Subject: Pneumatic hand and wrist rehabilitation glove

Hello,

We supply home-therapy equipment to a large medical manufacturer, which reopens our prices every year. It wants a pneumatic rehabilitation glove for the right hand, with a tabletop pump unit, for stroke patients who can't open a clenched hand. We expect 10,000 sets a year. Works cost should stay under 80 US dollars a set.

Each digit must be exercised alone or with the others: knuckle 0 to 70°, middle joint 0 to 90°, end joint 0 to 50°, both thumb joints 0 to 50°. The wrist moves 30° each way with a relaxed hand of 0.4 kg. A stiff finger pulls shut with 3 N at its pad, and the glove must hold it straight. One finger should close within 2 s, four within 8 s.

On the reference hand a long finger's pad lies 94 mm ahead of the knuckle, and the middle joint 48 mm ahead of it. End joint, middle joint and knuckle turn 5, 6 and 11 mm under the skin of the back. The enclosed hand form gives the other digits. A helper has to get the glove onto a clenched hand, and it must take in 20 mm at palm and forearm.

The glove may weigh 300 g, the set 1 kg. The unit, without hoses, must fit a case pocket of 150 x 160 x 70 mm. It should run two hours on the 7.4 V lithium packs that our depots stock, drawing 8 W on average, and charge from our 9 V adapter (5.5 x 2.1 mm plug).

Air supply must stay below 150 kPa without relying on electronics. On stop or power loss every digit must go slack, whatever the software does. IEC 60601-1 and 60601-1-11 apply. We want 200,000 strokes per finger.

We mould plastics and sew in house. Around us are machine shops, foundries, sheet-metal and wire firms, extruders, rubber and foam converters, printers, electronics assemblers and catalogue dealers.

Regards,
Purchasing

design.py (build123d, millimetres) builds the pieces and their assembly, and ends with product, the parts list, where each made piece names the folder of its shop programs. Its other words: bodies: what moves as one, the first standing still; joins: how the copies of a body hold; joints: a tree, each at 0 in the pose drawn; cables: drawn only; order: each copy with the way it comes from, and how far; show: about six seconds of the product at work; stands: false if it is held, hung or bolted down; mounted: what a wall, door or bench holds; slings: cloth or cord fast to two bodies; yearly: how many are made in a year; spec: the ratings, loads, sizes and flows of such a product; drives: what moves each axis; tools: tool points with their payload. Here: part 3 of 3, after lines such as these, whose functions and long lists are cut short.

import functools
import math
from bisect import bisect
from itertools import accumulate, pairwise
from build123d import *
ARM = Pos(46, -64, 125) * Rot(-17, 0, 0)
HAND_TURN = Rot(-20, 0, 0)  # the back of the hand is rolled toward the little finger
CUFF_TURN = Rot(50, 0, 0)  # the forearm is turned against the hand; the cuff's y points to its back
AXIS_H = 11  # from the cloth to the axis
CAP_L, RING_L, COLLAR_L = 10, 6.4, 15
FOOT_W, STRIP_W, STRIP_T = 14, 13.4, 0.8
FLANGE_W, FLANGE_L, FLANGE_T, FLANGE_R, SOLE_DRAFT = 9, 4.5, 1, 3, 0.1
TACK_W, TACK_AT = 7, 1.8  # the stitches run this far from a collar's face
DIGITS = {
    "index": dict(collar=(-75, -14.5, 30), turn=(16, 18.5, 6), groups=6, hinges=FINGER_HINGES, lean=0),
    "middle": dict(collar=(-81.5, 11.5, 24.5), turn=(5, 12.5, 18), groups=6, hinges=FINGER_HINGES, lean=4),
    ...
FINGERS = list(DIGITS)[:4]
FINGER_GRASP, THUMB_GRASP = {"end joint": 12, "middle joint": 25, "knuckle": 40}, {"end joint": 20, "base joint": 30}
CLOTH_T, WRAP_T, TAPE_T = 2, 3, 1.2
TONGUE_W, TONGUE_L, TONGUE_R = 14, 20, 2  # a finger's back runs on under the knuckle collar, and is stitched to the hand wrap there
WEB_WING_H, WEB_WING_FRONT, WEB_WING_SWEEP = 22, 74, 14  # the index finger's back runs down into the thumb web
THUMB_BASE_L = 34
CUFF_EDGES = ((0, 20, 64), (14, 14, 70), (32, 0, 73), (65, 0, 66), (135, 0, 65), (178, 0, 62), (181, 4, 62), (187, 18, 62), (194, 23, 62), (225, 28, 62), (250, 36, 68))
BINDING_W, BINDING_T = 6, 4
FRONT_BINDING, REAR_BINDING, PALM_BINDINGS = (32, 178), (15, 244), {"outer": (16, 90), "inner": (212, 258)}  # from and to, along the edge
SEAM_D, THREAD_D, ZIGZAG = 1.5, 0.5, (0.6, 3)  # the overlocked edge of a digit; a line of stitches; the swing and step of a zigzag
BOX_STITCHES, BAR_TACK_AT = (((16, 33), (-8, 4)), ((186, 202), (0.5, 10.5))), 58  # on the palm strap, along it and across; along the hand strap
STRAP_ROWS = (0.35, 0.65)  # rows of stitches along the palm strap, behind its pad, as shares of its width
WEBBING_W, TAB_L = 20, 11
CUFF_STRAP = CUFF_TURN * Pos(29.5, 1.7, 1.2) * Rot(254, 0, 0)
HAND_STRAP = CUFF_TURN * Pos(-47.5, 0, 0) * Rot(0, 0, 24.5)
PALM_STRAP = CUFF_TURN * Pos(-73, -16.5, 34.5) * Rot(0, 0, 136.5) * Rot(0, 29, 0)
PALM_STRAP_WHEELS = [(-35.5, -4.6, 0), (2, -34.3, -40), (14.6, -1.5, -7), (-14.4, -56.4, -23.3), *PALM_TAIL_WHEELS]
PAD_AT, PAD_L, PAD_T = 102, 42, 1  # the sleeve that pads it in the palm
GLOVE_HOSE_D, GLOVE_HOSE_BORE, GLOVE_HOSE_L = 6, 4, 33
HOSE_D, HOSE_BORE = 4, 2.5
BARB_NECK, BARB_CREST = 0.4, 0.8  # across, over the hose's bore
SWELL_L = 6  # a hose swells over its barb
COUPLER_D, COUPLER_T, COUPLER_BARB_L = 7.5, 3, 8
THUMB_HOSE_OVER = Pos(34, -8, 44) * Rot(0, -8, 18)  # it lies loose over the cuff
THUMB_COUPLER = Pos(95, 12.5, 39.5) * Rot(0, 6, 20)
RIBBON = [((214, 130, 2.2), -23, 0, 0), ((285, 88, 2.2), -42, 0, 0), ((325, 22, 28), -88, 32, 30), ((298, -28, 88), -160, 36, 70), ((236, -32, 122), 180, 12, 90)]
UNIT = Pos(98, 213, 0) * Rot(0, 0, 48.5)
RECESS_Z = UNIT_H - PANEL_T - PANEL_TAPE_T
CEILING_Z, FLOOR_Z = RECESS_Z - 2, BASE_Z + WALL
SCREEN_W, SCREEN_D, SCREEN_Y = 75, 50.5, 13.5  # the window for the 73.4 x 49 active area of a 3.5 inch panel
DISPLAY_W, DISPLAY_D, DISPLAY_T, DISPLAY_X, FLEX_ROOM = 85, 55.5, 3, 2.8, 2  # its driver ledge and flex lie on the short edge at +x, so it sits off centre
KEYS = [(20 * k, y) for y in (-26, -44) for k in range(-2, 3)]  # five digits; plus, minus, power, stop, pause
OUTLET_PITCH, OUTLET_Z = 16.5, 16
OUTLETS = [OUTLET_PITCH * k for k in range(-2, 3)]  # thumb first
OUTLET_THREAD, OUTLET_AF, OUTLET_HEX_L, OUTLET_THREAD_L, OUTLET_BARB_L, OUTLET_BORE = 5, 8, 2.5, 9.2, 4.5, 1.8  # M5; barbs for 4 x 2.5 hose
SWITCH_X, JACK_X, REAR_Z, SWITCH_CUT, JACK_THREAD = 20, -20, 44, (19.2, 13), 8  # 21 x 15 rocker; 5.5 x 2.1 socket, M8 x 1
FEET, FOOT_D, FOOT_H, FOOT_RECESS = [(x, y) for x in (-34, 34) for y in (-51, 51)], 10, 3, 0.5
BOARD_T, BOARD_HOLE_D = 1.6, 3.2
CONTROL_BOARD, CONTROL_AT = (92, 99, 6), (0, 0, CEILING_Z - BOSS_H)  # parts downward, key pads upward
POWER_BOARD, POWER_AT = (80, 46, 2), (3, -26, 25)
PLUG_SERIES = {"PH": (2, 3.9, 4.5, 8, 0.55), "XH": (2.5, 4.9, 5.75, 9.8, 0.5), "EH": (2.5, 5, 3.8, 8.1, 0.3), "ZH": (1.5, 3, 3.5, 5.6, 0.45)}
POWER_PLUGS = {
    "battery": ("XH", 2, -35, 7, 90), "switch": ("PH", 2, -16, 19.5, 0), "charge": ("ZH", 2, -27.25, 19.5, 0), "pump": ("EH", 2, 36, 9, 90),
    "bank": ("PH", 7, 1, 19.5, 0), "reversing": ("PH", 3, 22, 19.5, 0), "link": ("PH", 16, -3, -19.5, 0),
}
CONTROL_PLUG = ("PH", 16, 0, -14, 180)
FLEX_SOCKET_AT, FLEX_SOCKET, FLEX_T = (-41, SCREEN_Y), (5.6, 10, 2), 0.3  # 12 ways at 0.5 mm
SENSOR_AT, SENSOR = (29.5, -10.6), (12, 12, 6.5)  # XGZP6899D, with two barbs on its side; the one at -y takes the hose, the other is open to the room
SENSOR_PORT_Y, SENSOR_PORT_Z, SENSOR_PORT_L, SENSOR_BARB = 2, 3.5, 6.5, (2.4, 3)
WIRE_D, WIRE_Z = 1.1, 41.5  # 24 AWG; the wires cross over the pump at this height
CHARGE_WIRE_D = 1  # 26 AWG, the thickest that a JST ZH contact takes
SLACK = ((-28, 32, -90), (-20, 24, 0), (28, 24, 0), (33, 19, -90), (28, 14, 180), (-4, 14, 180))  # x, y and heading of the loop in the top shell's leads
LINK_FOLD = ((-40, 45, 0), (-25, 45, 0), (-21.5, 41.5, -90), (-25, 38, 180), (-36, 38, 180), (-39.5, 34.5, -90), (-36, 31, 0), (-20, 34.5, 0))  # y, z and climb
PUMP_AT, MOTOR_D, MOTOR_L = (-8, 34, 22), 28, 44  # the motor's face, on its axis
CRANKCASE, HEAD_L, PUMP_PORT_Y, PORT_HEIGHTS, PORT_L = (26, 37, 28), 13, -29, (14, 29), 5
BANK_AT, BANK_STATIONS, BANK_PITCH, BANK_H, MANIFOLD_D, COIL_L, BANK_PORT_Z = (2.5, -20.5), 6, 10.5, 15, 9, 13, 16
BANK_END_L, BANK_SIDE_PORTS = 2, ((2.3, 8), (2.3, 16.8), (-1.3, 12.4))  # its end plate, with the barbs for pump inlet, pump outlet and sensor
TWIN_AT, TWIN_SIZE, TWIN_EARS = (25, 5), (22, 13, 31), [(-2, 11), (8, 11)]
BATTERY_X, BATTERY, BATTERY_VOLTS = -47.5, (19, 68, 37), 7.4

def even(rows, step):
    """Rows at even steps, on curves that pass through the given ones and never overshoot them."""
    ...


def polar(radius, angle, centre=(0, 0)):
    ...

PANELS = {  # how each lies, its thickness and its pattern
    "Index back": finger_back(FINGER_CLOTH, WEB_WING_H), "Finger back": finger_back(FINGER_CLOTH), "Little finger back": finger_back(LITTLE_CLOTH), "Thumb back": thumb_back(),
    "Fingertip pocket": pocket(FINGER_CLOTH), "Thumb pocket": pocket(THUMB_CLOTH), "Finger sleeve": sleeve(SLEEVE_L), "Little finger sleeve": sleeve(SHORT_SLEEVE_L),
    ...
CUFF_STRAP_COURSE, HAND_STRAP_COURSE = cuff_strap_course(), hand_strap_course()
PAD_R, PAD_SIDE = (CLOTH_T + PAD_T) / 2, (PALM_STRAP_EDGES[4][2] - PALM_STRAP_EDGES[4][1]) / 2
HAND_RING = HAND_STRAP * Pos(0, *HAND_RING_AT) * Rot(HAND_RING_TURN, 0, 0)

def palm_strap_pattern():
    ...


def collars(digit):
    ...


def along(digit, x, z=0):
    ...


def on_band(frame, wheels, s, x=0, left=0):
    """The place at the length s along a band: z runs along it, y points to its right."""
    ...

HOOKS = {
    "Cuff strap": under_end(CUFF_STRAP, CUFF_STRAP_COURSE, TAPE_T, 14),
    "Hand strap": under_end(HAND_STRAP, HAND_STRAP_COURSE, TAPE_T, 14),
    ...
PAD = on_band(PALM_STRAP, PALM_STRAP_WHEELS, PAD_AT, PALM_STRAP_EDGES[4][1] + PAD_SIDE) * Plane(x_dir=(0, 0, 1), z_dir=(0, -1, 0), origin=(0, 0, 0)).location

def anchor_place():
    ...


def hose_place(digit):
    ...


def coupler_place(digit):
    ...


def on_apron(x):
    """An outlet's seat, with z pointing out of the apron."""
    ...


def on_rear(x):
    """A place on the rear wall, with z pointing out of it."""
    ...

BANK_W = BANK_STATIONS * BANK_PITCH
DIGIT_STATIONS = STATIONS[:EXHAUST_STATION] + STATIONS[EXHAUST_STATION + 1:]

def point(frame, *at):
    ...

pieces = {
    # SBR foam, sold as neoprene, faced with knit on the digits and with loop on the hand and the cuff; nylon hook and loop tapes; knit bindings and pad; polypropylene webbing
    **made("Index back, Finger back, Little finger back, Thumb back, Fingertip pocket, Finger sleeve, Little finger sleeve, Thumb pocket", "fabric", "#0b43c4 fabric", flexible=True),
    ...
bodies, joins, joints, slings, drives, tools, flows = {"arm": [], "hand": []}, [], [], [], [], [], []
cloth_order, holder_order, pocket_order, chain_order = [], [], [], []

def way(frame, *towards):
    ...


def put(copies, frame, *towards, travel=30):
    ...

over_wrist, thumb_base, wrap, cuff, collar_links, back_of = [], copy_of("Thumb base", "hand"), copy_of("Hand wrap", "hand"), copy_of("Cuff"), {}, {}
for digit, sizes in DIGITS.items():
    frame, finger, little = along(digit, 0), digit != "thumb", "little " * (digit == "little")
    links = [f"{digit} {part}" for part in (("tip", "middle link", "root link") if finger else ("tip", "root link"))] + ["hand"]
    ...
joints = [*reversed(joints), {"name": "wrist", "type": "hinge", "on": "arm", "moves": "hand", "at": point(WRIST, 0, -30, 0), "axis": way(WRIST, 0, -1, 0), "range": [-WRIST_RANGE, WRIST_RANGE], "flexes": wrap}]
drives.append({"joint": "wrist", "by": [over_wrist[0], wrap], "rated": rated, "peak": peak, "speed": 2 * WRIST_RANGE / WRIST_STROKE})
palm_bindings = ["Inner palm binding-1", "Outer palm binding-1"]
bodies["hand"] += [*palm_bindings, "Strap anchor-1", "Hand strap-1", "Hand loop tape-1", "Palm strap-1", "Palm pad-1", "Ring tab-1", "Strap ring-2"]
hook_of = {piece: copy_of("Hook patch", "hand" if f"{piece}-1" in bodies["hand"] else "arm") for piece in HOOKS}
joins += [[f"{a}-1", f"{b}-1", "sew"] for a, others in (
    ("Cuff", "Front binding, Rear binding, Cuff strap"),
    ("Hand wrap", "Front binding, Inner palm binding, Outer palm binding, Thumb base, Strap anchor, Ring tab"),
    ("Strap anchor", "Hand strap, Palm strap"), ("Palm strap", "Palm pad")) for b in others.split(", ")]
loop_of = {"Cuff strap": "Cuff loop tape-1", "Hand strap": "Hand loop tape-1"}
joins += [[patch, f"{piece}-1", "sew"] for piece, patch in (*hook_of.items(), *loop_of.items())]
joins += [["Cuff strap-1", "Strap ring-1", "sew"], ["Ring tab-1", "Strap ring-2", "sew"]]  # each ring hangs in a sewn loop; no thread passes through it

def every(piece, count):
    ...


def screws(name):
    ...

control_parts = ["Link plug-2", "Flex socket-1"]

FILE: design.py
power_parts = ["Battery plug-1", "Switch plug-1", "Charge plug-1", "Pump plug-1", "Three-way plug-1", "Seven-way plug-1", "Link plug-1", "Pressure sensor-1"]
joins += [[part, "Power board-1", "solder"] for part in power_parts] + [[part, "Control board-1", "solder"] for part in control_parts]
joins += [[pad, "Control board-1", "glue"] for pad in ["Display pad-1", *every("Key pad", len(KEYS))]] + [[f, "Base-1", "glue"] for f in every("Foot", len(FEET))]
joins += [["Panel tape-1", other, "glue"] for other in ("Top shell-1", "Face panel-1", "Display-1")]
joins += [["Battery pad-1", "Battery strap-1", "glue"], ["Pump sleeve-1", "Pump-1", "press"], ["Power switch-1", "Top shell-1", "snap"]]

UP, DOWN = (UNIT, 0, 0, 1), (UNIT, 0, 0, -1)
FRONT, REAR = UNIT * on_apron(0), UNIT * on_rear(0)


def hooked(piece):
    """Hook patch and loop tape are sewn on first; then the strap is threaded."""
    name = piece.lower()
    group = {"group": name, "steps": [{"put": [f"{piece}-1"]}, *(put(tapes[piece], HOOKS[piece], 1, 0, 0) for tapes in (hook_of, loop_of) if piece in tapes)]}
    return [group, {"put": [f"@{name}"], "in_place": "threaded"}]


def bound(piece, **bindings):
    """A wrap gets its hook patch and its bindings, from the front or the rear, before it meets the rest."""
    edges = [put(tape, ARM, -1 if end == "front" else 1, 0, 0) for end, tapes in bindings.items() for tape in tapes]
    return [{"put": [f"{piece}-1"]}, put(hook_of[piece], HOOKS[piece], 1, 0, 0, travel=45), *edges]


unit_order = [
    {"put": ["Base-1"]},
    put(every("Outlet nut", len(OUTLETS)), *UP), put(every("Outlet", len(OUTLETS)), FRONT, 0, 0, 1, travel=20),  # a comb spanner holds the nuts, and the outlets are screwed in
    {"group": "pump", "steps": [{"put": ["Pump-1"]}, put("Pump sleeve-1", UNIT, 1, 0, 0, travel=50)]},
    put("@pump", *UP, travel=50), put("Pump clamp-1", *UP, travel=40), put(screws("pump"), *UP),
    put("Battery-1", *UP, travel=50),
    {"group": "battery strap", "steps": [{"put": ["Battery strap-1"]}, put("Battery pad-1", *DOWN, travel=40)]},
    put("@battery strap", *UP, travel=40), put(screws("battery"), *UP, travel=45),
    {"group": "valve bank", "steps": [{"put": ["Valve bank-1"]}, put("Relief valve-1", FRONT, 0, 0, 1, travel=10)]},
    put("@valve bank", *UP, travel=50), put("Reversing valves-1", *UP, travel=50), put(screws("valves"), *UP, travel=45),
    {"group": "power board", "steps": [{"put": ["Power board-1"]}, put(power_parts, *UP, travel=15)]},
    put("@power board", *UP), put(screws("power board"), *UP),
    {"group": "top", "steps": [
        {"put": ["Top shell-1"]},
        put("Charging socket-1", REAR, 0, 0, 1, travel=25), put("Socket nut-1", REAR, 0, 0, -1, travel=15),
        put("Panel tape-1", *UP), put("Face panel-1", *UP), put("Display-1", *DOWN, travel=60),
        {"group": "control board", "steps": [{"put": ["Control board-1"]}, put(control_parts, *DOWN, travel=15), put(["Display pad-1", *every("Key pad", len(KEYS))], *UP, travel=15)]},
        put("@control board", *DOWN, travel=60), put(screws("control board"), *DOWN, travel=50), put("Power switch-1", REAR, 0, 0, 1, travel=25),
    ]},
    put("@top", *UP, travel=60), put(screws("case"), *DOWN, travel=60), put(every("Foot", len(FEET)), *DOWN, travel=10),
]
order = [
    *bound("Cuff", front=["Front binding-1"], rear=["Rear binding-1"]),
    {"group": "hand wrap", "steps": bound("Hand wrap", front=palm_bindings)}, put("@hand wrap", ARM, -1, 0, 0),
    put(thumb_base, along("thumb", 0), 0, 0, 1), put("Strap anchor-1", anchor_place(), 0, 0, 1),
    *cloth_order, *holder_order, *pocket_order,
    put("Strap ring-1", ARM * CUFF_STRAP, 0, 1, 0), *hooked("Cuff strap"),
    put("Strap ring-2", ARM * HAND_RING, 0, 0, -1), {"put": ["Ring tab-1"], "in_place": "threaded"},
    *hooked("Palm strap"), *hooked("Hand strap"), {"put": ["Palm pad-1"], "in_place": "threaded"},
    *chain_order, put("Coupler-5", ARM, 1, 0, 0),
    {"group": "pump unit", "steps": unit_order}, put("@pump unit", *UP),
]


def stop(frame, link="arm"):
    """A point of a cable, which runs along the frame's x."""
    return [link, point(frame, 0, 0, 0), way(frame, 1, 0, 0)]


def cable(d, finish, *stops):
    return {"d": d, "finish": finish, "through": list(stops)}


def inside(d, finish, *runs):
    """A tube or wire in the pump unit, through points with their directions."""
    return cable(d, finish, *(["arm", point(UNIT, *at), way(UNIT, *towards)] for at, towards in runs))


def pins(name):
    """Where the wires go down into one of the power board's plugs."""
    series, ways, x, y, turn = POWER_PLUGS[name]
    pitch, _, _, high, _ = PLUG_SERIES[series]
    return [(*polar((k - (ways - 1) / 2) * pitch, turn, (POWER_AT[0] + x, POWER_AT[1] + y)), POWER_AT[2] + BOARD_T + high) for k in range(ways)]


def slack(z, pin):
    """A lead of the top shell lies in a loop over the pump, long enough to lift the shell clear and unplug it."""
    return [*(((x, y, z), (*polar(1, heading), 0)) for x, y, heading in SLACK), ((pin[0], 1, z), BACK_Y), (pin, BACK_Z)]


# Air: pump -> reversing valves (pressure or vacuum) -> valve bank, with the sensor and the relief valve on its common line -> five outlets -> ribbon -> glove hoses -> chains.
# The ribbon and the tubes in the unit are of polyurethane, and stay round at the pump's full vacuum.
# Supply: battery 7.4 V 2.6 Ah -> 2 A fuse -> power switch -> power board. Without current all valves stand open, and the five chains vent.
# Rails: 7.4 V 1.6 A through Q11 for the pump (0.8 A) and eight coils (0.1 A each); 3.3 V 0.11 A from the regulator; 9 V 0.5 A from a plug-top adapter through the socket to the charger.
# Stop key: a touch chip of its own clears a latch, whose RUN line opens Q11, whatever the controller does. Power key: the controller puts the backlight out and sleeps, on 0.2 mA in all.
# Battery, switch, charging socket and pump each have a two-way plug of a series of their own.
# Pump: Q9. Valve bank: Q1 to Q6, seven-way plug. Reversing valves: Q7 and Q8, three-way plug. Pressure sensor: I2C on the power board.
# The 16-way link brings 3.3 V, the sensor, the battery voltage and the charger's state to the control board, and takes its nine outputs and RUN back; the display hangs on its flex.
X, Y, Z, BACK_X, BACK_Y, BACK_Z = (1, 0, 0), (0, 1, 0), (0, 0, 1), (-1, 0, 0), (0, -1, 0), (0, 0, -1)
TUBE, RED, BLACK, WHITE = "white rubber", "red plastic", "black plastic", "white plastic"
ribbon = [Pos(at) * Rot(0, 0, heading) * Rot(0, -climb, 0) * Rot(-twist, 0, 0) for at, heading, climb, twist in RIBBON]
cables = [cable(GLOVE_HOSE_D, "#2a2c2c rubber", stop(hose_place("thumb"), "hand"), stop(ARM * THUMB_HOSE_OVER), stop(ARM * THUMB_COUPLER))]
for k, (digit, x, valve_x) in enumerate(zip(["thumb", *FINGERS], OUTLETS, DIGIT_STATIONS)):
    outlet_end = UNIT * on_apron(x) * Pos(0, 0, OUTLET_HEX_L) * Rot(0, -90, 0)
    glove_end = coupler_place(digit) * Pos(COUPLER_T, 0, 0) * Rot(0, 0, 180)
    cables.append(cable(HOSE_D, "black rubber", stop(outlet_end), *(stop(place * Pos(0, (k - 2) * HOSE_D, 0)) for place in ribbon), stop(glove_end)))
    cables += [cable(HOSE_D + BARB_CREST, "black rubber", stop(end), stop(end * Pos(run, 0, 0))) for end, run in ((outlet_end, SWELL_L), (glove_end * Rot(0, 0, 180), SWELL_L))]
    on_valve = [((BANK_AT[0] + valve_x, BANK_AT[1] - MANIFOLD_D / 2 - run, BANK_PORT_Z), BACK_Y) for run in (1, PORT_L)]
    on_outlet = [((x, on_apron(x).position.Y + OUTLET_THREAD_L + run, OUTLET_Z), BACK_Y) for run in (OUTLET_BARB_L, 1)]
    cables.append(inside(HOSE_D, TUBE, *on_valve, *on_outlet))


def sewn(d, finish, link, places):
    """A seam through those places."""
    points = [place.position for place in places]
    towards = [b - a for a, b in zip(points[:1] + points[:-1], points[1:] + points[-1:])]
    return cable(d, finish, *(stop(Plane(at, z_dir=ahead).location * Rot(0, -90, 0), link) for at, ahead in zip(points, towards)))


def spaced(drape, spots, step):
    """Those spots on a panel, less the ones that lie within a step of the one before."""
    kept = spots[:1]
    for spot in spots[1:]:
        if (drape.at(*spot) - drape.at(*kept[-1])).length >= step:
            kept.append(spot)
    return kept


def tack(x):
    """The ends of the bar tack across a holder's flange."""
    return [Pos(x, side * TACK_W / 2, FLANGE_T - AXIS_H) for side in (-1, 1)]


LIGHT_THREAD, BLUE_THREAD, BLACK_THREAD, BINDING_THREAD = "#2f86e8 fabric", "#2438c8 fabric", "#242626 fabric", "#101010 fabric"
for digit, sizes in DIGITS.items():
    drape, _, pattern = PANELS[back_of[digit]]
    hinges, parts = [x for x, _ in sizes["hinges"][:-1]], ["tip", *["middle link"] * (digit != "thumb"), "root link"]
    one, other = ([(s, x) for x in (*hinges, end) if x > start + 2 * SEAM_D and start < hinges[-1] + THUMB_BASE_L / 2] for s, start, end in (pattern[0], pattern[-1]))
    edge = spaced(drape, [*reversed(one), *((s, x0) for s, x0, _ in pattern), *other], 3 * SEAM_D)
    seam = sewn(SEAM_D, LIGHT_THREAD, "hand", [along(digit, 0) * drape.place(s, x) * Pos(0, 0, SEAM_D / 3) for s, x in edge])
    for knot, (_, x) in zip(seam["through"], edge):
        knot[0] = f"{digit} {parts[bisect(hinges, x)]}"
    cables.append(seam)
    for place, link in zip(collars(digit), collar_links[digit]):  # the seam round a collar's foot runs over both its flanges
        one_side = [*tack(COLLAR_L / 2 + TACK_AT), *(Pos(end * COLLAR_L / 2, FOOT_W / 2, -AXIS_H) for end in (1, 0, -1))]
        loop = [ARM * place * Rot(0, 0, turn) * at for turn in (0, 180) for at in one_side]
        cables.append(sewn(THREAD_D, BLACK_THREAD, link, loop + loop[:1]))
# A zigzag holds the edge of the blue cloth where it meets the black, at the root of the thumb and in its web
for digit in ("index", "thumb"):
    drape, _, pattern = PANELS[back_of[digit]]
    row = even([((drape.length - WEB_WING_H * (digit == "index") + TONGUE_W) / 2,), (drape.length,)], ZIGZAG[1] / 2)
    stitches = [drape.place(s, pattern[-1][2] - SEAM_D + (-1) ** k * ZIGZAG[0]) for k, (s,) in enumerate(row)]
    cables.append(sewn(THREAD_D, LIGHT_THREAD, f"{digit} root link", [along(digit, 0) * place * Pos(0, 0, CLOTH_T / 2) for place in stitches]))

# The bindings run on round the lapping ends, and a line of stitches runs along each
for frame, name, link, start in ((CUFF_TURN, "Cuff", "arm", CUFF_EDGES[-2][0]), (HAND_TURN, "Hand wrap", "hand", PALM_BINDINGS["inner"][1])):
    lap = [row for row in PANELS[name][2] if row[0] > start]
    edge = spaced(PANELS[name][0], [*((s, x0) for s, x0, _ in lap), *((s, x1) for s, _, x1 in reversed(lap))], BINDING_W)
    cables.append(sewn(BINDING_T, BLACK_THREAD, link, [ARM * frame * PANELS[name][0].place(*spot) for spot in edge]))
for frame, name, link in ((CUFF_TURN, "Front binding", "arm"), (CUFF_TURN, "Rear binding", "arm"), (HAND_TURN, "Inner palm binding", "hand"), (HAND_TURN, "Outer palm binding", "hand")):
    drape, _, pattern = PANELS[name]
    row = spaced(drape, [(s, (x0 + x1) / 2) for s, x0, x1 in pattern], BINDING_W)
    cables.append(sewn(THREAD_D, BINDING_THREAD, link, [ARM * frame * drape.place(*spot) * Pos(0, 0, BINDING_T / 2) for spot in row]))
for share in STRAP_ROWS:
    row = [(s, x0 + share * (x1 - x0)) for s, x0, x1 in palm_strap_pattern() if PAD_AT + PAD_L / 2 < s < BOX_STITCHES[-1][0][1]]
    cables.append(sewn(THREAD_D, BLUE_THREAD, "hand", [on_band(PALM_STRAP, PALM_STRAP_WHEELS, s, x, CLOTH_T / 2) for s, x in row]))
for (start, end), (x0, x1) in BOX_STITCHES:
    for (s0, u0), (s1, u1) in pairwise([(start, x0), (end, x0), (end, x1), (start, x1), (start, x0)]):
        cables.append(sewn(THREAD_D, BLUE_THREAD, "hand", [on_band(PALM_STRAP, PALM_STRAP_WHEELS, s0 + (s1 - s0) * k / 2, u0 + (u1 - u0) * k / 2, CLOTH_T / 2) for k in range(3)]))
cables.append(sewn(THREAD_D, BLACK_THREAD, "hand", [on_band(HAND_STRAP, HAND_STRAP_COURSE, BAR_TACK_AT, side * (WEBBING_W / 2 - 2), -TAPE_T / 2) for side in (-1, 1)]))
cables.append(sewn(THREAD_D, BLUE_THREAD, "hand", [PAD * Pos(k * ZIGZAG[1], (-1) ** abs(k) * ZIGZAG[0], PAD_R + PAD_T / 2) for k in range(-7, 8)]))

bank_side, twin_side = BANK_AT[0] + BANK_W / 2 + BANK_END_L, TWIN_AT[0] + TWIN_SIZE[0] / 2
sensor_port = (POWER_AT[0] + SENSOR_AT[0] + SENSOR[0] / 2 + SENSOR_PORT_L - PORT_L, POWER_AT[1] + SENSOR_AT[1] - SENSOR_PORT_Y, POWER_AT[2] + BOARD_T + SENSOR_PORT_Z)
for z in PORT_HEIGHTS:
    cables.append(inside(HOSE_D, TUBE, ((PUMP_AT[0] + 1, TWIN_AT[1], z), X), ((TWIN_AT[0] - TWIN_SIZE[0] / 2 - 1, TWIN_AT[1], z), X)))
for start, (y, z) in zip([*((twin_side, TWIN_AT[1], z) for z in PORT_HEIGHTS), sensor_port], BANK_SIDE_PORTS):
    tip, chord = Vector(start) + Vector(PORT_L, 0), Vector(0, BANK_AT[1] + y - start[1], z - start[2])
    turn = [(tip, X), (tip + chord / 2 + Vector(chord.length / 2, 0), chord), (tip + chord, BACK_X)]
    cables.append(inside(HOSE_D, TUBE, ((start[0] + 1, *start[1:]), X), *turn, ((bank_side + 1, BANK_AT[1] + y, z), BACK_X)))

for side, finish, battery, pump, switch, charge in zip((-1, 1), (RED, BLACK), pins("battery"), pins("pump")[::-1], pins("switch"), pins("charge")):
    cables += [
        inside(WIRE_D, finish, ((BATTERY_X + 8.5, 8 + side, FLOOR_Z + BATTERY[2] - 3), (1, 0, 0.3)), ((battery[0] + side, 0, WIRE_Z), BACK_Y), (battery, BACK_Z)),
        inside(WIRE_D, finish, ((PUMP_AT[0] + MOTOR_L + 3, PUMP_AT[1] - 10 * side, PUMP_AT[2]), X), ((46 - side, PUMP_AT[1] - 10 * side - 3, 31), (0, -0.6, 1)), ((46 - side, 4, WIRE_Z), BACK_Y), (pump, BACK_Z)),
        inside(WIRE_D, RED, ((SWITCH_X + 3.5 * side, 46, REAR_Z), BACK_Y), ((10, 39, WIRE_Z + 0.6 * side), BACK_X), ((-21, 39, WIRE_Z + 0.6 * side), BACK_X), *slack(WIRE_Z + 0.6 * side, switch)),
        inside(CHARGE_WIRE_D, finish, ((JACK_X + 2 * side, 50, REAR_Z), BACK_Y), *slack(WIRE_Z + 2.4 + 0.6 * side, charge)),
    ]
for k, (x, y, z) in enumerate(pins("bank")):
    cables.append(inside(WIRE_D, WHITE if k else RED, ((x, BANK_AT[1] + MANIFOLD_D / 2 + COIL_L, 17), Y), ((x, y + 7.5, 21), Z), ((x, y + 7.5, z), Z), ((x, y + 3.75, z + 3.75), BACK_Y), ((x, y, z), BACK_Z)))
for k, (x, y, z) in enumerate(pins("reversing")):
    cables.append(inside(WIRE_D, WHITE if k else RED, ((x, y + 10, FLOOR_Z + TWIN_SIZE[2]), Z), ((x, y + 5, z + 5.5), BACK_Y), ((x, y, z), BACK_Z)))
link_y, link_z = CONTROL_AT[1] + CONTROL_PLUG[3], CONTROL_AT[2] - BOARD_T - PLUG_SERIES[CONTROL_PLUG[0]][3]
for k, (x, y, z) in enumerate(pins("link")):
    cables.append(inside(WIRE_D, WHITE if k else RED, ((x, y, z), Z), *(((x, *at), (0, *polar(1, climb))) for *at, climb in LINK_FOLD), ((x, link_y, link_z), Z)))
flex_x = DISPLAY_X + DISPLAY_W / 2
flex_ends = (flex_x, SCREEN_Y, RECESS_Z - DISPLAY_T + FLEX_T), (FLEX_SOCKET[0] / 2 - FLEX_SOCKET_AT[0], SCREEN_Y, CONTROL_AT[2] - BOARD_T - FLEX_SOCKET[2] / 2)
cables.append(inside(FLEX_T, "#c8862c plastic", (flex_ends[0], X), ((flex_x + 5, SCREEN_Y, CONTROL_AT[2] + 2.5), BACK_Z), (flex_ends[1], BACK_X)))


def curl(digits):
    return {f"{digit} {name}": angle * (digit in digits) for digit in DIGITS for name, angle in (FINGER_GRASP if digit in FINGERS else THUMB_GRASP).items()}


product = {
    "name": "Pneumatic hand and wrist rehabilitation glove with pump unit",
    "yearly": 10000,
    "pieces": pieces, "bodies": bodies, "joins": joins, "joints": joints, "slings": slings, "drives": drives, "tools": tools, "cables": cables, "order": order,
    "show": [
        {"move": {**curl(FINGERS), "wrist": 15}, "seconds": 2.2},
        {"move": {**curl([]), "wrist": -15}, "seconds": 2.5},
        {"move": {**curl(["index"]), "wrist": 0}, "seconds": 1.3},
        {"move": curl(["thumb"]), "seconds": 0.9},
        {"move": curl([]), "seconds": 0.9},
    ],
    # The cuff is strapped to the wearer's forearm
    "stands": False, "mounted": [cuff],
    # The mass is an estimate: 0.25 kg for the glove and 0.65 kg for the unit. The power is the mean of a session; it peaks at 12 W
    "spec": {"grams": 900, "volts": BATTERY_VOLTS, "watts": 8, "run_hours": 2, "flows": flows},
}
